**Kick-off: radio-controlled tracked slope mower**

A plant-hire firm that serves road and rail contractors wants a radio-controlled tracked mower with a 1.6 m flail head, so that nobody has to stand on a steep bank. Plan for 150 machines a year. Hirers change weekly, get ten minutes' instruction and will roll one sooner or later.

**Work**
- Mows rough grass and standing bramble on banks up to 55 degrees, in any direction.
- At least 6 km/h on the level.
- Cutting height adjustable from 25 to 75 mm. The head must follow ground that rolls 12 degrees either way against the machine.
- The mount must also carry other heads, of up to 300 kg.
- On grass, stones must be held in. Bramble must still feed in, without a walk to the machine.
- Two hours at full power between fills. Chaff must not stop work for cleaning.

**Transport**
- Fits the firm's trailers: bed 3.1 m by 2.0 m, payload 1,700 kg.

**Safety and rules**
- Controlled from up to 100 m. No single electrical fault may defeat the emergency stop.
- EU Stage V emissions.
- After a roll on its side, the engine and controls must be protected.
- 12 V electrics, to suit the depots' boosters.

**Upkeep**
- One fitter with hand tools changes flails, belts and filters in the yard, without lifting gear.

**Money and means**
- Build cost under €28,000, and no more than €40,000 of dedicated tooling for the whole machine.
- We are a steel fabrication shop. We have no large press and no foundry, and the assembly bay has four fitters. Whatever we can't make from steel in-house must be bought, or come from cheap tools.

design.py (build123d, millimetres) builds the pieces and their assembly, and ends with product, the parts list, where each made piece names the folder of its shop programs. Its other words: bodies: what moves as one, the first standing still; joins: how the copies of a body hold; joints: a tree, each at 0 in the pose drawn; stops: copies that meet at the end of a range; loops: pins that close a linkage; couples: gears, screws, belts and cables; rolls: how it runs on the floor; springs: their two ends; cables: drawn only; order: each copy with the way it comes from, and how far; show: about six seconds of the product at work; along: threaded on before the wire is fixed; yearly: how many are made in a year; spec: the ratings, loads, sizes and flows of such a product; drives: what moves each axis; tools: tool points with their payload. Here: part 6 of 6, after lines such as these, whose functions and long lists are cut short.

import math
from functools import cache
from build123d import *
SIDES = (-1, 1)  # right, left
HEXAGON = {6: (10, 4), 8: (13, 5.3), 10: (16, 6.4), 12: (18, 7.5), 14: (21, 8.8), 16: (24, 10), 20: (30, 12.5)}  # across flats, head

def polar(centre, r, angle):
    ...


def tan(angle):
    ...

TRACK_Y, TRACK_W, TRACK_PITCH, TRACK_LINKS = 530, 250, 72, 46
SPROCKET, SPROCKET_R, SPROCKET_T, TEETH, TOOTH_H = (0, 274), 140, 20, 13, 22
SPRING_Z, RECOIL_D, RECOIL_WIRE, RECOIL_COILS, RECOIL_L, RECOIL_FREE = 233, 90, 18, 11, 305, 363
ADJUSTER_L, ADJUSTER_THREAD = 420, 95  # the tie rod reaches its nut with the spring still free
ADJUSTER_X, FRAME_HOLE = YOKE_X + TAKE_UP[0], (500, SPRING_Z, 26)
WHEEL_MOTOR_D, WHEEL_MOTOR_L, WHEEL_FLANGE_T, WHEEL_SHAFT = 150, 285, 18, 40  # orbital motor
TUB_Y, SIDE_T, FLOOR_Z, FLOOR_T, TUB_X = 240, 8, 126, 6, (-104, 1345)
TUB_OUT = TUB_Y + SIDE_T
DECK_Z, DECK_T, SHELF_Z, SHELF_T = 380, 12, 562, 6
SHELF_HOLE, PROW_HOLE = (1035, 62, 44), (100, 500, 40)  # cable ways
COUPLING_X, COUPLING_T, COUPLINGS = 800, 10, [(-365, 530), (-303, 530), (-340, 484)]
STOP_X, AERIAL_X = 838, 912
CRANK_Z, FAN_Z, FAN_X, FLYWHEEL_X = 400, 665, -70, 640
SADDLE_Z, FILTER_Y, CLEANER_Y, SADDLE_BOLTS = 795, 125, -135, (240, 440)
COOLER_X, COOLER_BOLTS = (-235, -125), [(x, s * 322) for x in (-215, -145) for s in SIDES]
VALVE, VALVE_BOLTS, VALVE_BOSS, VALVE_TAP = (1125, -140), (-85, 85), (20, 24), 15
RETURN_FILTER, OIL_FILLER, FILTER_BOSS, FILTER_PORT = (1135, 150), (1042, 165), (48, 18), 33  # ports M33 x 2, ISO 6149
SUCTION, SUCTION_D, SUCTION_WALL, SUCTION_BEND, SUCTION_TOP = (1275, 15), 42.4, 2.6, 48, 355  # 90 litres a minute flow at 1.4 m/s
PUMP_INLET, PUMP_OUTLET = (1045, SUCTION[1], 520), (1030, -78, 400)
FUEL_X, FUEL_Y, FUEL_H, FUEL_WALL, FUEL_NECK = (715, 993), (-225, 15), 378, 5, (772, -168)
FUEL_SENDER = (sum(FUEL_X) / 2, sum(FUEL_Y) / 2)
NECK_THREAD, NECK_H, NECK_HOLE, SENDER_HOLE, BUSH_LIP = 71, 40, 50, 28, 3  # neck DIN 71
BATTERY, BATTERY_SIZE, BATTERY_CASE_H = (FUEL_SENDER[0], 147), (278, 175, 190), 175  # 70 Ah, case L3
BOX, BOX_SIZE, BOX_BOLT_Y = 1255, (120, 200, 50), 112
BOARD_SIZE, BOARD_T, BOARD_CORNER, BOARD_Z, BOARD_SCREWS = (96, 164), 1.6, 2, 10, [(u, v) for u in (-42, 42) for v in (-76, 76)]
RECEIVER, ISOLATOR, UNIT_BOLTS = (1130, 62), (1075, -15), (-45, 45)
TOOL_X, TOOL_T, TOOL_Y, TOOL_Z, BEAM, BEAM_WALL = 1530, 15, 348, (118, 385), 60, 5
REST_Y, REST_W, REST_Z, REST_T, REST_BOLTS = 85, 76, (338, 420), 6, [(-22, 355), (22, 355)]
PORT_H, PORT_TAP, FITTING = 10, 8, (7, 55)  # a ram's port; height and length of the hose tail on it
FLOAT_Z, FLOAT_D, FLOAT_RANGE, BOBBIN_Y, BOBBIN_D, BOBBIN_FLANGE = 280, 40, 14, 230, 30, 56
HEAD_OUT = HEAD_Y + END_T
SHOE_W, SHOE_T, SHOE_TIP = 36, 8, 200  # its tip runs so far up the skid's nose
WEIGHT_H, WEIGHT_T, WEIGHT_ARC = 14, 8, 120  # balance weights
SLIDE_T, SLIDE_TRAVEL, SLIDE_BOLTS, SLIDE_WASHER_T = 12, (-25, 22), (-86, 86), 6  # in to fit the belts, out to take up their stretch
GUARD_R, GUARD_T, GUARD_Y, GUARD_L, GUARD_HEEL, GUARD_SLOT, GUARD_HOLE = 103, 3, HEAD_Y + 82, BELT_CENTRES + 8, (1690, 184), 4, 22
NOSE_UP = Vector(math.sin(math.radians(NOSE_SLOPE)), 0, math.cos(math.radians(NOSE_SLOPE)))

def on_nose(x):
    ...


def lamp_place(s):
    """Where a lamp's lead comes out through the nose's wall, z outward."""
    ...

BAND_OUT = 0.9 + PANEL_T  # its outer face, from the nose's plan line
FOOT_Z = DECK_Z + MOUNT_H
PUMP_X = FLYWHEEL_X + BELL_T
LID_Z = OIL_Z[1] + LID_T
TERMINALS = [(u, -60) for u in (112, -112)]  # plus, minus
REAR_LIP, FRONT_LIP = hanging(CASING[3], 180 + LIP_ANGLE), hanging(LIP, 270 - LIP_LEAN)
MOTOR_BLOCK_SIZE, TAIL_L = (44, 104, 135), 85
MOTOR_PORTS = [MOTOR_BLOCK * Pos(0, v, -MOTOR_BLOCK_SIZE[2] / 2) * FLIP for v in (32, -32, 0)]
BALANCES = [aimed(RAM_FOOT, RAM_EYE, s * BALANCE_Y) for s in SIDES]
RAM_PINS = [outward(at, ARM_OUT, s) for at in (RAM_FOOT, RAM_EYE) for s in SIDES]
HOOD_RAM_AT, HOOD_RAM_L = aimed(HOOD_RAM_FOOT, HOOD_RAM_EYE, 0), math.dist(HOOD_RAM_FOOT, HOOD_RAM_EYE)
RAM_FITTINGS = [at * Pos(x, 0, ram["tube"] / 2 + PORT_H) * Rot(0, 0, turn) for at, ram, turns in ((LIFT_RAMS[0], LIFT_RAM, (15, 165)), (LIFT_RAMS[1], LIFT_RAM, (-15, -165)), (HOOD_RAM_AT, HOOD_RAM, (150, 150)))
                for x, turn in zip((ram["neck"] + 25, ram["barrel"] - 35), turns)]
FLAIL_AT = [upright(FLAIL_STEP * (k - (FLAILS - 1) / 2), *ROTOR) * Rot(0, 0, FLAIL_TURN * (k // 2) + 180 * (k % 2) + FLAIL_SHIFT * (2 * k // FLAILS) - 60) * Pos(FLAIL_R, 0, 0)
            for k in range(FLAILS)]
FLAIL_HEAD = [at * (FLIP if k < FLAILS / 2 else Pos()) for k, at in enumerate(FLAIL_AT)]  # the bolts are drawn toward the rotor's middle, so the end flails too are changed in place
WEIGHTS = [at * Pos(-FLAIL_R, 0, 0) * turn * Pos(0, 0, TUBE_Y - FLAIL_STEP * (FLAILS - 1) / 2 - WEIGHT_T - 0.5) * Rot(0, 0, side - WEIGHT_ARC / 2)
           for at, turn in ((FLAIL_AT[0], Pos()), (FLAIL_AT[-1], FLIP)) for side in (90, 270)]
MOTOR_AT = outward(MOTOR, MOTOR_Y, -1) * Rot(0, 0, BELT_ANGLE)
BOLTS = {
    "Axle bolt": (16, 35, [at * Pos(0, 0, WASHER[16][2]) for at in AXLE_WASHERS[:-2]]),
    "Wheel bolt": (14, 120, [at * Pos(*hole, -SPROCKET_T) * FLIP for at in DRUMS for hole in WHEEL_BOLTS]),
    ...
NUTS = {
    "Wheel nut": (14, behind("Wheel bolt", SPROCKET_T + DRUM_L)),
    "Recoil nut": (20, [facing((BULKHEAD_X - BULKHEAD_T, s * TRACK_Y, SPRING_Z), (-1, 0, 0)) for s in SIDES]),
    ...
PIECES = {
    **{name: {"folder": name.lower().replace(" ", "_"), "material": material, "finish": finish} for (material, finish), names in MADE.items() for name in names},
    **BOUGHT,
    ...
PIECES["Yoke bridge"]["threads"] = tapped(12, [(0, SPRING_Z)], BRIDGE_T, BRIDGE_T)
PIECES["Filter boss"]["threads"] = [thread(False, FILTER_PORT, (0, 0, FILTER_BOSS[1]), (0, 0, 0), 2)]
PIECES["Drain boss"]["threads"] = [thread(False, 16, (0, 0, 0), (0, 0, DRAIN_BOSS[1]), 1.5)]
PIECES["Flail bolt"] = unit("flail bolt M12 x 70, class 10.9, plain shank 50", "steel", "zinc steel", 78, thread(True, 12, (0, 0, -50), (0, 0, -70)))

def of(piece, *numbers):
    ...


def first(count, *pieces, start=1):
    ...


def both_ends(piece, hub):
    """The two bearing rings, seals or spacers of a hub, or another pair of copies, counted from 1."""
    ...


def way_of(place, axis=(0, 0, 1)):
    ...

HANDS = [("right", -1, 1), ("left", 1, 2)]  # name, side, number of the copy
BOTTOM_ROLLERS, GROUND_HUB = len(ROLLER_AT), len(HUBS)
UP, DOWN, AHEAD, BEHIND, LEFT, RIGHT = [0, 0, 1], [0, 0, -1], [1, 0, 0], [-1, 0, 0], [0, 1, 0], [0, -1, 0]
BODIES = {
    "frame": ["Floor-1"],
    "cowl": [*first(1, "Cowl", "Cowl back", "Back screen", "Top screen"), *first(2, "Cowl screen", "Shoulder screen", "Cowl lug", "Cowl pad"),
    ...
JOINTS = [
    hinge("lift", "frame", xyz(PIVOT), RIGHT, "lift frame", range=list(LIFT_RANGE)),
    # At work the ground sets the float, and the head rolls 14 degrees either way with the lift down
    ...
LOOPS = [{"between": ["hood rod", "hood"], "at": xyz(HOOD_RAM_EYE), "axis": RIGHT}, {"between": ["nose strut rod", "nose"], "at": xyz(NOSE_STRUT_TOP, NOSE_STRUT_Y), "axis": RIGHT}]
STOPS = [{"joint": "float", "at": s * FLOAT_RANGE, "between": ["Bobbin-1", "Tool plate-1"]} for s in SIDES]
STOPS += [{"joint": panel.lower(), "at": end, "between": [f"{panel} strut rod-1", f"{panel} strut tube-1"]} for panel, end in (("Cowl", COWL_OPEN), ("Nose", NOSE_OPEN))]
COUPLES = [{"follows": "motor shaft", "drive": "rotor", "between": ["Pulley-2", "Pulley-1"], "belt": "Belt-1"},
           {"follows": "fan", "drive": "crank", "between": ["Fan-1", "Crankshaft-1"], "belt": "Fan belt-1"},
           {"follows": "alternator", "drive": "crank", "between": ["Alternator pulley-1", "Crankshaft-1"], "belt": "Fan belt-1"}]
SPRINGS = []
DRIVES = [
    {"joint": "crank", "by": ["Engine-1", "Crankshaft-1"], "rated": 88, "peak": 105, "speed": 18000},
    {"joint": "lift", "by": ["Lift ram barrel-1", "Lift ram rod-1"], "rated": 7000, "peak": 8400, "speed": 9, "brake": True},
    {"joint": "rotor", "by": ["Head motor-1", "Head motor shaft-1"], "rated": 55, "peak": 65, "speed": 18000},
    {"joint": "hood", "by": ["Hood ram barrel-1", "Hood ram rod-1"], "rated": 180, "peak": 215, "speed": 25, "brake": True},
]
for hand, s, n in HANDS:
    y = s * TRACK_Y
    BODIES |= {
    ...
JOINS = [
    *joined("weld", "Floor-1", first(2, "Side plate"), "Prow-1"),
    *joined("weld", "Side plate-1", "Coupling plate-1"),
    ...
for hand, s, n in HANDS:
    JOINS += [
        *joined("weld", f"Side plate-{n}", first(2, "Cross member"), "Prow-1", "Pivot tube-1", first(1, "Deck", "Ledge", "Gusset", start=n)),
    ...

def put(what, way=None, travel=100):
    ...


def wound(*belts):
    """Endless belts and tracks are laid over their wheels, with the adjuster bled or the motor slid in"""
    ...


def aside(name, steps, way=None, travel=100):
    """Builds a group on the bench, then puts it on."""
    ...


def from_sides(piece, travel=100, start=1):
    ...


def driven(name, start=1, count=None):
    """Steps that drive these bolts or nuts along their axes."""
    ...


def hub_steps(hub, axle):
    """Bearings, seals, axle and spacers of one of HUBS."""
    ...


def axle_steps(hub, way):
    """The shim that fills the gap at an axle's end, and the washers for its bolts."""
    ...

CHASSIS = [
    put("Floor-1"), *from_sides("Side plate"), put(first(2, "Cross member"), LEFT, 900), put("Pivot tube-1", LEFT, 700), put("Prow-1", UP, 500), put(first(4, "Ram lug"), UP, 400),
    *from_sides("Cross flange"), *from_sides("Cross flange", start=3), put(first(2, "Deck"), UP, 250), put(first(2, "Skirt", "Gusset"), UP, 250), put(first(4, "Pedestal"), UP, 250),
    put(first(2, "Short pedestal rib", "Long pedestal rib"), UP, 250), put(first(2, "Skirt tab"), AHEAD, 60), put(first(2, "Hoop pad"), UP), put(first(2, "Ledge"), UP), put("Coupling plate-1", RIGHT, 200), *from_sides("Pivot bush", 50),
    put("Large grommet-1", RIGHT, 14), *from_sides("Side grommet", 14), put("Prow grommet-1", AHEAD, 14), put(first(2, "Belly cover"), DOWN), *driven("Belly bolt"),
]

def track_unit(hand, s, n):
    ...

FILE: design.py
LIFT = [
    *aside("lift frame", [put("Tool plate-1"), put("Float pin-1", AHEAD), put("Lift beam-1", BEHIND), put(first(4, "Lift arm"), BEHIND), put(first(4, "Arm web"), BEHIND, 30),
                          put(first(2, "Hose rest"), BEHIND), *driven("Rest bolt")], AHEAD, 600),
    *aside("pivot pin", [put("Pivot shaft-1"), put("Keeper-5", RIGHT)], RIGHT, 800),
    *(put(first(1, "Lift ram barrel", "Lift ram rod", start=n), (0.35, 0, 1), 130) for _, _, n in HANDS),
    *(step for k, at in enumerate(RAM_PINS, 1) for step in aside(f"ram pin {k}", [put(f"Ram pin-{k}"), put(f"Keeper-{k}", way_of(at))], way_of(at))), *driven("Keeper bolt"),
    *(step for hand, s, n in HANDS for step in aside(f"{hand} balance spring", [put(f"Balance spring-{n}"), put(f"Spring eye-{n}", way_of(BALANCES[0], BEHIND), 50),
                                                                               put(f"Spring chain-{n}", way_of(BALANCES[0], AHEAD), 50)], (0, s, 0))),
    put(first(4, "Roll pin"), UP, 60), put(first(4, "Ram fitting"), way_of(RAM_FITTINGS[0]), 15),
]
POWER = [
    *aside("oil tank", [put("Oil trough-1"), put("Drain boss-1", DOWN), put(first(1, "Oil tank wall", "Oil baffle"), UP, 250),
                        *aside("oil tank lid", [put("Oil tank lid-1"), put([*first(2, "Valve boss", "Filter boss"), "Suction pipe-1"], DOWN)], UP, 250),
                        put(first(1, "Valve block", "Return filter", "Oil filler"), UP, 250), *driven("Valve bolt")], UP, 500),
    put("Drain ring-1", DOWN, 20), put("Drain plug-1", DOWN, 25), put(first(4, "Tank packer"), UP, 60),
    *({"put": [f"Prow bolt-{k}"], "path": [[32 * c for c in way_of(at)], [130, 0, 0], [0, 0, 400]]} for k, at in enumerate(BOLTS["Prow bolt"][2], 1)), *driven("Prow nut"),
    *({"put": [f"Tank bolt-{k}"], "path": [[32 * c for c in way_of(at)], [0, 0, 90], [150 * c for c in way_of(at)]]} for k, at in enumerate(BOLTS["Tank bolt"][2], 1)),
    *({"put": [f"Tank nut-{k}"], "path": [[18 * c for c in way_of(at)], [0, 0, 250]]} for k, at in enumerate(NUTS["Tank nut"][1], 1)),
    put(first(3, "Coupling"), AHEAD, 40), put(first(4, "Engine mount"), UP),
    *aside("power pack", [put(first(1, "Engine", "Crankshaft", "Fan", "Alternator pulley")), wound("Fan belt-1"), put("Bell plate-1", AHEAD), *driven("Bell bolt"), put(first(1, "Pumps", "Pump shaft"), AHEAD), *driven("Pump bolt"),
                          put(first(1, "Exhaust filter", "Air cleaner"), UP), *driven("Can bolt"), put("Heat shield-1", UP, 400), *driven("Shield bolt")], UP, 500),
    *driven("Mount nut"), put("Cooler-1", BEHIND, 250), *driven("Cooler bolt"),
    *aside("front hoop", [put("Front hoop-1"), put(of("Hoop foot", 1, 2), DOWN), put(["Roof tab-2", *first(2, "Strut lug"), *of("Skirt tab", 3, 4)], BEHIND), put("Strut boss-1", RIGHT)], UP, 800),
    *aside("rear hoop", [put("Rear hoop-1"), put(of("Hoop foot", 3, 4), DOWN), put("Roof tab-1", AHEAD), put(first(2, "Hoop lug"), UP), put(first(2, "Cowl strut lug"), BEHIND)], UP, 600),
    *driven("Hoop bolt"), *driven("Skirt bolt"), *from_sides("Rivet nut", 20), *from_sides("Rivet nut", 20, 3),
    *aside("shelf", [put("Shelf-1"), put([*first(4, "Stop bar"), *first(2, "Shelf lug")], UP), put("Shelf grommet-1", UP, 14)], UP), *driven("Shelf bolt"),
    *aside("fuel tank", [put("Fuel tank-1"), put(first(1, "Filler neck", "Sender bush"), UP, 40), put("Fuel cap-1", UP, 40), put("Fuel sender-1", UP, 400)], UP), put("Battery-1", UP),
    *aside("battery strap", [put("Battery strap-1"), put("Battery pad-1", DOWN, 200)], UP, 400),
    put("Tank strap-1", UP, 400), put(first(4, "Strap washer"), UP, 10), *driven("Strap bolt"),
    *aside("controller", [put("Control box-1"), put("Controller board-1", UP), put(first(4, "Board screw"), UP, 60), put("Control box lid-1", UP), put(first(4, "Lid screw"), UP, 30)], UP, 250),
    put(first(1, "Receiver", "Isolator"), UP, 250), *driven("Unit bolt"),
]


def door_steps(hand, s, n):
    out, into = (0, s, 0), (0, -s, 0)
    return aside(f"{hand} door", [put(f"{hand.title()} door-1"), put(first(1, "Door screen", "Door lug", start=n), (0, -s, -1)), put(f"Handle-{n}", out), put(first(1, "Lock barrel", "Lock plug", start=n), out),
                                  put(f"Lock ring-{n}", into), put(f"Lock cam-{n}", into), put(first(1, "Gas strut tube", "Gas strut rod", start=n), AHEAD), put(f"Shoulder screw-{n}", AHEAD, 30)], out)


NOSE_FRAME = [put("Nose sole-1"), put(first(1, "Nose rim", "Nose strut lug"), UP), put("Chin-1", DOWN), put(first(2, "Nose cheek"), DOWN), put(first(2, "Nose lug"), AHEAD)]

NOSE_SKIN = [put("Nose-1"), put("Light band-1", AHEAD, 450), put("Right lamp-1", (0.5, -1, 0)), put("Left lamp-1", (0.5, 1, 0)),
             put(first(1, "Stop button body", "Stop button head", "Aerial"), NOSE_UP), put(first(1, "Stop button contacts", "Aerial nut"), -NOSE_UP, 500)]
BODY = [
    {"group": "nose", "steps": [*NOSE_FRAME, *aside("nose skin", NOSE_SKIN, UP), *from_sides("Catch keep"), *driven("Keep bolt", 1, 2), *driven("Keep nut", 1, 2),
                                put(first(1, "Nose strut tube", "Nose strut rod"), RIGHT, 50), put("Shoulder screw-10", RIGHT, 30)]},
    {"put": ["@nose"], "path": [[0, 0, 45], [60, 0, 0], [0, 0, 450]]}, *driven("Hinge bolt", 7), *driven("Hinge nut", 7), {"put": ["Shoulder screw-9"], "path": [[0, -30, 0], [-52, 0, 0], [0, 0, 400]]},
    *aside("top", [put("Roof-1"), put("Roof screen-1", DOWN), put("Exhaust hood-1", UP), *(step for hand in HANDS for step in door_steps(*hand)),
                   *(put(first(1, "Hinge roof leaf", "Hinge door leaf", start=k), UP, 40) for k in range(1, 5)), *driven("Stud nut")], UP, 650),
    *driven("Roof bolt"), put(of("Shoulder screw", 3, 4), BEHIND, 25),
    *(step for _, s, n in HANDS for step in (put(first(1, "Cowl strut tube", "Cowl strut rod", start=n), (0, s, 0)), put(f"Shoulder screw-{n + 4}", (0, s, 0), 30))),
    *aside("cowl", [put("Cowl-1"), put("Cowl back-1", BEHIND, 200), put("Back screen-1", AHEAD, 350), put(["Top screen-1", *first(2, "Cowl screen", "Shoulder screen")], AHEAD, 400), put(first(2, "Cowl lug"), UP),
                    put(first(2, "Cowl pad"), AHEAD, 400), *from_sides("Catch keep", start=3), *driven("Keep bolt", 3), *driven("Keep nut", 3)], BEHIND, 450),
    *driven("Hinge bolt", 5, 2), *driven("Hinge nut", 5, 2),
    # The screws at the struts' rods go in with the cowl raised
    *({"put": [f"Shoulder screw-{n + 6}"], "path": [[0, -25 * s, 0], [-70, 0, 0], [0, 0, -300]]} for _, s, n in HANDS),
    *(put([f"Catch base-{k}", f"{panel} catch-{n}"], (0, s, 0)) for _, s, n in HANDS for panel, k in (("Nose", n), ("Cowl", n + 2))), *driven("Catch bolt"),
]
# Stubs and lugs are welded on, and the rotor is straightened; only then are its journals ground, between centres. It is balanced last.
ROTOR_STEPS = [
    put("Rotor tube-1"), put("Drive stub-1", RIGHT), put("Idle stub-1", LEFT),
    *(step for k, at in enumerate(FLAIL_AT, 1) for step in (put(both_ends("Rotor lug", k), way_of(at, AHEAD)), put(f"Flail-{k}", way_of(at, AHEAD)))),
    *({"put": [f"{name}-{k}"], "path": [[run * c for c in way_of(at)], [150 * c for c in way_of(at, AHEAD)]]} for k, at in enumerate(FLAIL_HEAD, 1) for name, run in (("Flail bolt", 82), ("Flail nut", -22))),
    *(put(f"Balance weight-{k}", way_of(at * Rot(0, 0, WEIGHT_ARC / 2), AHEAD)) for k, at in enumerate(WEIGHTS, 1)),
]
HOOD_STEPS = [
    put("Hood-1"), put("Hood beam-1", DOWN), put("Bracket pad-2", DOWN), *from_sides("Hood end"), put(first(4, "Hinge lug", start=5), UP),
    *aside("hood bracket", [put("Bracket foot-2"), put(first(2, "Hood cheek"), UP)], UP), *driven("Bracket bolt", 3),
    put("Front flap-1", AHEAD), put("Front strip-1", AHEAD), *driven("Front flap bolt"), *driven("Flap nut"),
]
HEAD = [
    put("Casing-1"), put("Casing beam-1", DOWN), put("Right end plate-1", RIGHT), put("Left end plate-1", LEFT), put(first(4, "Headstock rib", "Hinge lug"), UP, 200), put("Headstock plate-1", BEHIND), put("Stay-1", UP, 200),
    *aside("headstock top", [put("Headstock top-1"), put("Bracket pad-1", DOWN)], UP), put([*first(1, "Deflector", "Guard post"), *first(2, "Guard peg")], RIGHT), put("Jack lug-1", LEFT),
    put([*first(2, "Wear strip"), "Float bush-1"], BEHIND),
    *aside("rotor", ROTOR_STEPS, DOWN, 400),
    put(first(2, "Slot filler"), DOWN, 200), *from_sides("Bearing housing"), *driven("Housing bolt"),
    # Each bearing is pressed onto its journal by the inner ring, while the outer ring slides into the housing.
    put("Shim-1", RIGHT), *(put(first(1, "Rotor bearing inner ring", "Rotor bearing outer ring", start=n), (0, s, 0)) for _, s, n in HANDS), put("Shim-2", RIGHT), put("Shaft circlip-1", LEFT, 20),
    *from_sides("Bore circlip"), put("Rotor sleeve-1", RIGHT), put("Rotor seal-1", RIGHT), put("Bearing cap-1", LEFT, 20),
    *aside("motor", [put("Motor slide-1"), put("Slide lug-1", LEFT), put(first(1, "Head motor", "Head motor shaft"), LEFT), *driven("Motor bolt"), put(first(3, "Hose tail"), LEFT, 20)], LEFT, 80),
    *({"put": [f"{name}-{k}"], "path": [[0, run, 0], [2 * v * c for c in way_of(MOTOR_AT, LEFT)]]} for name, run in (("Slide washer", 5), ("Slide bolt", 35)) for k, v in enumerate(SLIDE_BOLTS, 1)),
    put("Key-1", AHEAD, 30), put(first(2, "Pulley"), RIGHT),
    put(of("End washer", 3, 4), RIGHT), put(of("Lock washer", 3, 4), RIGHT), *driven("Shaft bolt", 3),
    # The jack bolt tightens the belts and is locked by its nut; the slide's two bolts, which were left slack, are then drawn up.
    wound(*first(3, "Belt")), put("Jack nut-1", LEFT, 40), *driven("Jack bolt"),
    *aside("guard", [put("Guard face-1"), put("Guard band-1", LEFT), put("Guard heel-1", LEFT), put("Guard plug-1", RIGHT, 20)], RIGHT, 120), *driven("Guard bolt"),
    put("Rear flap-1", way_of(REAR_LIP, LEFT), 200), put("Rear strip-1", way_of(REAR_LIP, LEFT), 200), *driven("Rear flap bolt"),
    *(step for hand, s, n in HANDS for step in aside(f"{hand} skid", [put(f"Skid-{n}"), put(f"Skid shoe-{n}", DOWN), put(both_ends("Skid rib", n), (0, s, 0))], (0, s, 0), 120)),
    *(put(first(3, "Skid washer", start=3 * n - 2), (0, s, 0), 10) for _, s, n in HANDS), *driven("Skid bolt"),
    *aside("ground roller", [put("Roller tube-1"), *from_sides("Roller hub"), *hub_steps(GROUND_HUB, "Roller shaft-1")], DOWN, 150), *axle_steps(GROUND_HUB, DOWN), *driven("Roller bolt"),
    *aside("hood", HOOD_STEPS, AHEAD, 400), *driven("Hinge bolt", 1, 4), *driven("Hinge nut", 1, 4),
    *aside("ram bracket", [put("Bracket foot-1"), put(first(2, "Bracket cheek"), UP), put("Bracket web-1", AHEAD)], UP), *driven("Bracket bolt", 1, 2),
    put(first(1, "Hood ram barrel", "Hood ram rod"), UP), *driven("Ram bolt"), *driven("Ram nut"), put(both_ends("Ram fitting", 3), way_of(HOOD_RAM_AT), 15),
]
ORDER = [*CHASSIS, *LIFT, *(step for hand in HANDS for step in track_unit(*hand)), *POWER, *BODY, *aside("head", HEAD, AHEAD, 400), put(first(2, "Bobbin"), BEHIND, 40), *driven("Float bolt")]

# ---------------------------------------------------------------- Hoses and cables


def line(d, finish, corners, *onward, on="frame"):
    """A hose or cable through corners that are rounded to its least radius; onward: further [body, point, direction]."""
    points = [Vector(c) for c in corners]
    ways = [(b - a).normalized() for a, b in zip(points, points[1:])]
    through = [(points[0], ways[0])]
    for p, a, b in zip(points[1:], ways, ways[1:]):
        back = 3.3 * d * tan(a.get_angle(b) / 2)
        through += [(p - a * back, a), (p + b * back, b)]
    through = [[on, *stop] for stop in (*through, (points[-1], ways[-1]))] + list(onward)
    return {"d": d, "finish": finish, "through": [[body, [round(c, 1) for c in at], [round(c, 3) for c in Vector(way).normalized()]] for body, at, way in through]}


def ram_port(k):
    """The end of one of RAM_FITTINGS, counted from 0, and the way into it."""
    return (RAM_FITTINGS[k] * Pos(FITTING[1], 0, FITTING[0])).position, way_of(RAM_FITTINGS[k], BEHIND)


def gland(u, s, aside=0):
    """From the board out through a gland of the control box."""
    x, z = BOX + u + aside, SHELF_Z + 30
    return [(x, s * 50, SHELF_Z + BOARD_Z + BOARD_T), (x, s * 84, z)]


def inside_nose(place, depth):
    return [(place * Pos(0, 0, -depth - 20)).position, (place * Pos(0, 0, -depth)).position]


def into_nose(start, k, *onward):
    """A lead that crosses to the nose in a slack bight along its hinge, and is clipped to its inside; k: its place in the bundle."""
    x, y, z = BOX + 70, start[-1][1], SHELF_Z + 44 + 5 * k
    inside = line(4, LOOM, [(x + 14, -60, z + 38), (x + 39, -80 - 6 * k, z + 51), (x + 43, -80 - 6 * k, 780 + 6 * k), *onward], on="nose")
    return line(4, LOOM, [*start, (x, y, z), (x, 100, z)], *inside["through"])


HOSE, SLEEVE, LOOM = "black rubber", "#1b1c20 fabric", "black plastic"
BLOCK_X, BLOCK_Y = (VALVE[0] - 70, VALVE[0] + 70), (VALVE[1] - 50, VALVE[1] + 50)
TAIL_ENDS = [(MOTOR_AT * port * Pos(0, 0, TAIL_L)).position for port in MOTOR_PORTS]
POLES = [(BATTERY[0] + u, BATTERY[1] + v, SHELF_Z + BATTERY_SIZE[2]) for u, v in TERMINALS]
SENDER_TOP = SHELF_Z + FUEL_H + BUSH_LIP + 26
BUNDLE = [["frame", (1300, -385, 595), (1, -0.2, 0.45)], ["head", (1592, -288, 602), (1, 0.16, -0.3)], ["head", TAIL_ENDS[2] + Vector(0, 12, 0), RIGHT]]
# Each lift ram's two hoses: where they pass the side grommet, how high they run up to it, and a point and direction on the way down to the port
RAM_HOSES = [((1012, 484), 484, (1010, 279, 469), (-0.2, 0.6, -0.76)), ((989, 489), 505, (981, 301, 456), (-0.02, 0.52, -0.85))]
HOSES = [
    # Each track's closed loop
    *(line(20, HOSE, [(841, s * 75, z), (841, s * y, z), (841, s * y, low), (60, s * y, low)]) for s in SIDES for y, z, low in ((190, 435, 292), (162, 392, 256))),
    # The charge pump's 20 bar go to the valve block, and from its valves to the two brakes and to the fan's hub
    line(10, HOSE, [(890, -60, 358), (890, -128, 358), (BLOCK_X[0], -128, 358)]),
    line(10, HOSE, [(BLOCK_X[0], -182, 338), (930, -182, 338), (800, -222, 274), (72, -222, 274)]),
    line(10, HOSE, [(BLOCK_X[0], -102, 338), (935, -102, 338), (935, -102, 270), (935, 222, 270), (72, 222, 270)]),
    line(8, HOSE, [(1075, BLOCK_Y[0], 398), (1075, -226, 398), (1000, -226, 428), (745, -226, 428), (700, -226, 500), (600, -266, 510), (FAN_X - 36, -266, 510), (FAN_X - 36, -266, FAN_Z), (FAN_X - 36, -13, FAN_Z)]),
    # From each brake line to its track's adjuster: 20 bar tighten the track with 2.5 kN, and the check valve holds it
    *(line(8, HOSE, [(WHEEL_MOTOR_D / 2, s * 385, SPROCKET[1]), (400, s * 385, SPROCKET[1]), (FRAME_HOLE[0], s * 385, SPRING_Z), (FRAME_HOLE[0], s * 470, SPRING_Z)],
           [f"{hand} adjuster", (ADJUSTER_X - ADJUSTER_L, s * TRACK_Y, SPRING_Z), AHEAD]) for hand, s, _ in HANDS),
    # Tank, gear pumps, valve block, cooler, return filter; the three hoses at the gear pumps lie in bows, which give as the engine moves on its mounts
    line(50, HOSE, [(*SUCTION, SUCTION_TOP - 0.5), (*SUCTION, PUMP_INLET[2]), PUMP_INLET]),
    line(20, HOSE, [PUMP_OUTLET, (*PUMP_OUTLET[:2], 526), (1320, PUMP_OUTLET[1], 526), (1320, -112, 388), (BLOCK_X[1], -112, 388)]),
    line(12, HOSE, [(PUMP_X + 515, -26, 372), (1285, -26, 372), (1285, -112, 352), (BLOCK_X[1], -112, 352)]),
    line(20, HOSE, [(BLOCK_X[0], -172, 362), (980, -172, 362), (900, -212, 400), (COOLER_X[1], -212, 400)]),
    line(20, HOSE, [(COOLER_X[1], 212, 400), (*polar(RETURN_FILTER, 108, 145), 400), (*polar(RETURN_FILTER, 46, 145), 400)]),
    line(12, HOSE, [(945, 60, 438), (945, 112, 438), (1050, 112, 438), (*polar(RETURN_FILTER, 46, 204), 438)]),  # the piston pumps' case drain
    # The rotor's feed, return and case drain: to the couplings, then in one sleeve to the head
    *(line(20, HOSE, [(BLOCK_X[0], y, 394), (x + 100, y, 394), (x, -150, z), (779, -150, z), (779, knee, z), (779, *end)])
      for x, y, z, knee, end in ((922, -115, 502, -268, (-295, 523)), (902, -145, 480, -275, (-355, 525)), (880, -175, 458, -280, (-330, 480)))),
    *(line(26, HOSE, [(COUPLING_X + 285, y, z), (COUPLING_X + 295, y, z)], *([body, Vector(at) + Vector(0, y + 336, z - 515) * 0.55, way] for body, at, way in BUNDLE[:2]), ["head", end, RIGHT])
      for (y, z), end in zip(COUPLINGS, TAIL_ENDS)),
    line(84, SLEEVE, [(COUPLING_X + 290, -336, 515), (COUPLING_X + 300, -336, 515)], *BUNDLE),
    # Lift rams and hood ram
    *(line(12, HOSE, [(1090 + 35 * k, -184, LID_Z + 80), (1090 + 35 * k, -184, high), (x, -198, high), (x, -TUB_OUT, z)], ["frame", (u, -v, w), (a, -b, c)], ["right barrel", *ram_port(k)])
      for k, ((x, z), high, (u, v, w), (a, b, c)) in enumerate(RAM_HOSES)),
    *(line(12, HOSE, [(BLOCK_X[1], -145, 352 + 16 * k), (1320, -145, 352 + 16 * k), (1320, 140, 352 + 16 * k), (1200, 200, high), (x, 200, high), (x, TUB_OUT, z)],
           ["frame", *onward], ["left barrel", *ram_port(2 + k)]) for k, ((x, z), high, *onward) in enumerate(RAM_HOSES)),
    *(line(10, HOSE, [(1185, BLOCK_Y[1], z - 105), (1185, 70, z - 105), (1290, PROW_HOLE[0], z), (TUB_X[1] + 8, PROW_HOLE[0], z)],
           ["lift frame", (TOOL_X - 3, REST_Y - 6 + 12 * k, REST_Z[1] - 6 + 8 * k), (1, 0, 0.8)], ["hood barrel", *ram_port(4 + k)]) for k, z in enumerate((PROW_HOLE[1] - 7, PROW_HOLE[1] + 7))),
    # Coolant, air, exhaust and fuel; the top hose is on the side away from the exhaust
    line(32, HOSE, [(120, -85, 700), (10, -85, 700), (10, -85, 922), (COOLER_X[1], -85, 922)]),
    line(32, HOSE, [(COOLER_X[1], -262, 410), (20, -262, 410), (102, -170, 470)]),
    line(55, HOSE, [(340, -138, SADDLE_Z + 8), (340, -138, 701)]),
    line(50, "stainless steel", [(340, 132, 698), (340, 132, SADDLE_Z + 8)]),
    *(line(8, HOSE, [(FUEL_SENDER[0], FUEL_SENDER[1] + v, SENDER_TOP), (FUEL_SENDER[0], FUEL_SENDER[1] + v, 1000), (680, FUEL_SENDER[1] + v, 1000), (620, -190, z + 40), (540, -190, z), (469, -190, z)])
      for v, z in ((-5, 640), (5, 600))),
]
# Supply: one 12 V rail, from the 70 Ah battery and the 55 A alternator.
#   Battery plus - keyed isolator (250 A) - starter (170 A) - alternator: 35 mm2. Battery minus - flywheel housing: 35 mm2. Engine - chassis: an earth strap past the rubber mounts.
#   Isolator's 20 A fuse - controller board J1 - battery minus: 2.5 mm2 each; behind its own 15 A fuse the board makes 5 V for its processor and the CAN bus.
#   A suppressor diode behind that fuse takes the alternator's load dump, should the isolator or a battery lead open with the engine running.
#   The stop has two channels, each through one contact of the button and one safety relay of the receiver: A on the plus side of relays K1 and K3, B on the minus side of K2 and K4.
#   K1 and K2 in series feed the travel coils, the brakes and the engine's run and start inputs; K3 and K4 feed the rotor, lift and hood coils.
#   With either channel open the pumps centre, the spring brakes close, the rotor stops and the engine cuts out.
#   The relays are force-guided. The processor reads both channels and their NC contacts, and arms channel A again only after all four have dropped.
#   A tilt sensor sits on the board: from 40 degrees nose up, or without its signal, the processor keeps the lift's down valve shut.
#   Board J2 - loom - valve block (seven coils of 1.5 A: rotor, lift up and down, hood up and down, brakes, fan) - pumps (four proportional coils of 1.2 A).
#   Board J6 - the same loom - engine controller (CAN, run, start) - fuel sender. The engine is started from the transmitter.
#   Board J3 - receiver (12 V, CAN, two safety relays) - aerial. Board J4 - stop button. Board J7 - the two lamps of 0.35 A.
WIRES = [
    line(12, "red plastic", [POLES[0], (*POLES[0][:2], 797), (1052, ISOLATOR[1], 797), (1052, ISOLATOR[1], SHELF_Z + 60)]),
    line(12, "red plastic", [(1047, ISOLATOR[1] + 20, 608), (*SHELF_HOLE[:2], 608), (*SHELF_HOLE[:2], 500), (960, 170, 500), (700, 178, 530), (545, 178, 530)]),
    line(8, "red plastic", [(345, 178, 520), (290, 178, 520), (260, 196, 600), (220, 196, 600)]),
    line(12, LOOM, [POLES[1], (*POLES[1][:2], 797), (660, POLES[1][1], 797), (660, POLES[1][1], 640), (620, 80, 559)]),
    line(8, LOOM, [(215, 262, FOOT_Z + 12), (215, 262, 480), (280, 262, 480), (280, 262, DECK_Z)]),
    line(5, "red plastic", [*gland(32, -1, -3), (BOX + 29, -136, SHELF_Z + 30), (BOX + 29, -136, 645), (1165, ISOLATOR[1], 645), (1140, ISOLATOR[1], 605), (ISOLATOR[0] + 35, ISOLATOR[1], 605)]),
    line(5, LOOM, [*gland(32, -1, 3), (BOX + 35, -142, SHELF_Z + 30), (BOX + 35, -142, 655), (1180, 24, 655), (1000, 38, 655), (790, 38, 747), (POLES[1][0], POLES[1][1] - 9, POLES[1][2] - 5)]),
    line(9, LOOM, [*gland(-32, -1), (BOX - 32, -152, SHELF_Z + 30), (1165, -165, SHELF_Z + 30), (1175, -165, LID_Z + 131)]),
    *(line(7, LOOM, [(VALVE[0] - 51, -115, 445), (990, -115, 532), (x + 50, s * 125, 532), (x, s * 125, 492), (x, s * 95, 492)]) for x in (765, 905) for s in SIDES),
    line(7, LOOM, [(VALVE[0] - 68, -165, 445), (1000, -165, 538), (930, -205, 538), (560, -245, 538), (340, -245, 580), (340, -170, 580)]),
    line(5, LOOM, [(FUEL_SENDER[0] - 10, FUEL_SENDER[1], SENDER_TOP - 8), (690, FUEL_SENDER[1] - 12, SENDER_TOP - 8), (620, -215, 700), (360, -245, 610), (360, -170, 610)]),
    line(8, LOOM, [*gland(-32, 1), (BOX - 32, 146, SHELF_Z + 30), (BOX - 32, 146, 650), (1205, RECEIVER[1], 645), (RECEIVER[0] + 35, RECEIVER[1], 645)]),
    into_nose([(*RECEIVER, SHELF_Z + 111), (*RECEIVER, 700), (1290, 133, 645)], 3, (1320, -10, 830), (935, -10, 972), *inside_nose(on_nose(AERIAL_X), 16)),
    into_nose([*gland(32, 1), (BOX + 32, 139, SHELF_Z + 30)], 1, (1320, 18, 820), (920, 18, 972), *((on_nose(STOP_X) * Pos(0, v, -35)).position for v in (-45, -19))),
    *(into_nose([*gland(32, 1, 5 * s), (BOX + 32 + 5 * s, 139 - 6 * s, SHELF_Z + 30)], 1 - s, (1355, s * 135, 780), (1240, s * 225, 780), *inside_nose(lamp_place(s), -BAND_OUT)) for s in SIDES),
]

product = {
    "name": "Tracked slope mower",
    "yearly": 150,
    "pieces": PIECES,
    "bodies": BODIES,
    "joins": JOINS,
    "joints": JOINTS,
    "stops": STOPS,
    "loops": LOOPS,
    "couples": COUPLES,
    "springs": SPRINGS,
    "drives": DRIVES,
    "tools": [{"on": "Tool plate-1", "at": [TOOL_X + TOOL_T, 0, FLOAT_Z], "payload_kg": 300}],
    "rolls": {"along": AHEAD, "wheels": [["ground roller", "Roller tube-1"]]},
    "cables": [*HOSES, *WIRES],
    "order": ORDER,
    "show": [
        {"move": {"lift": 20, "hood": 40}, "seconds": 1.3},
        {"move": {"float": 10, "rotor": 360}, "seconds": 0.8},
        {"move": {"float": -10, "rotor": 1080}, "seconds": 0.9},
        {"move": {"lift": 0, "float": 0, "hood": 0, "rotor": 2160}, "seconds": 1.2},
        {"move": {"roll": TEETH * TRACK_PITCH, "right track": 360, "left track": 360, "rotor": 5040, "crank": 2880}, "seconds": 2, "steady": True},
    ],
    "spec": {"grams": 1430000, "size": [None, GUARD_Y + GUARD_T + HEXAGON[10][1] + HEAD_OUT + SHOE_W, None], "volts": 12},
}
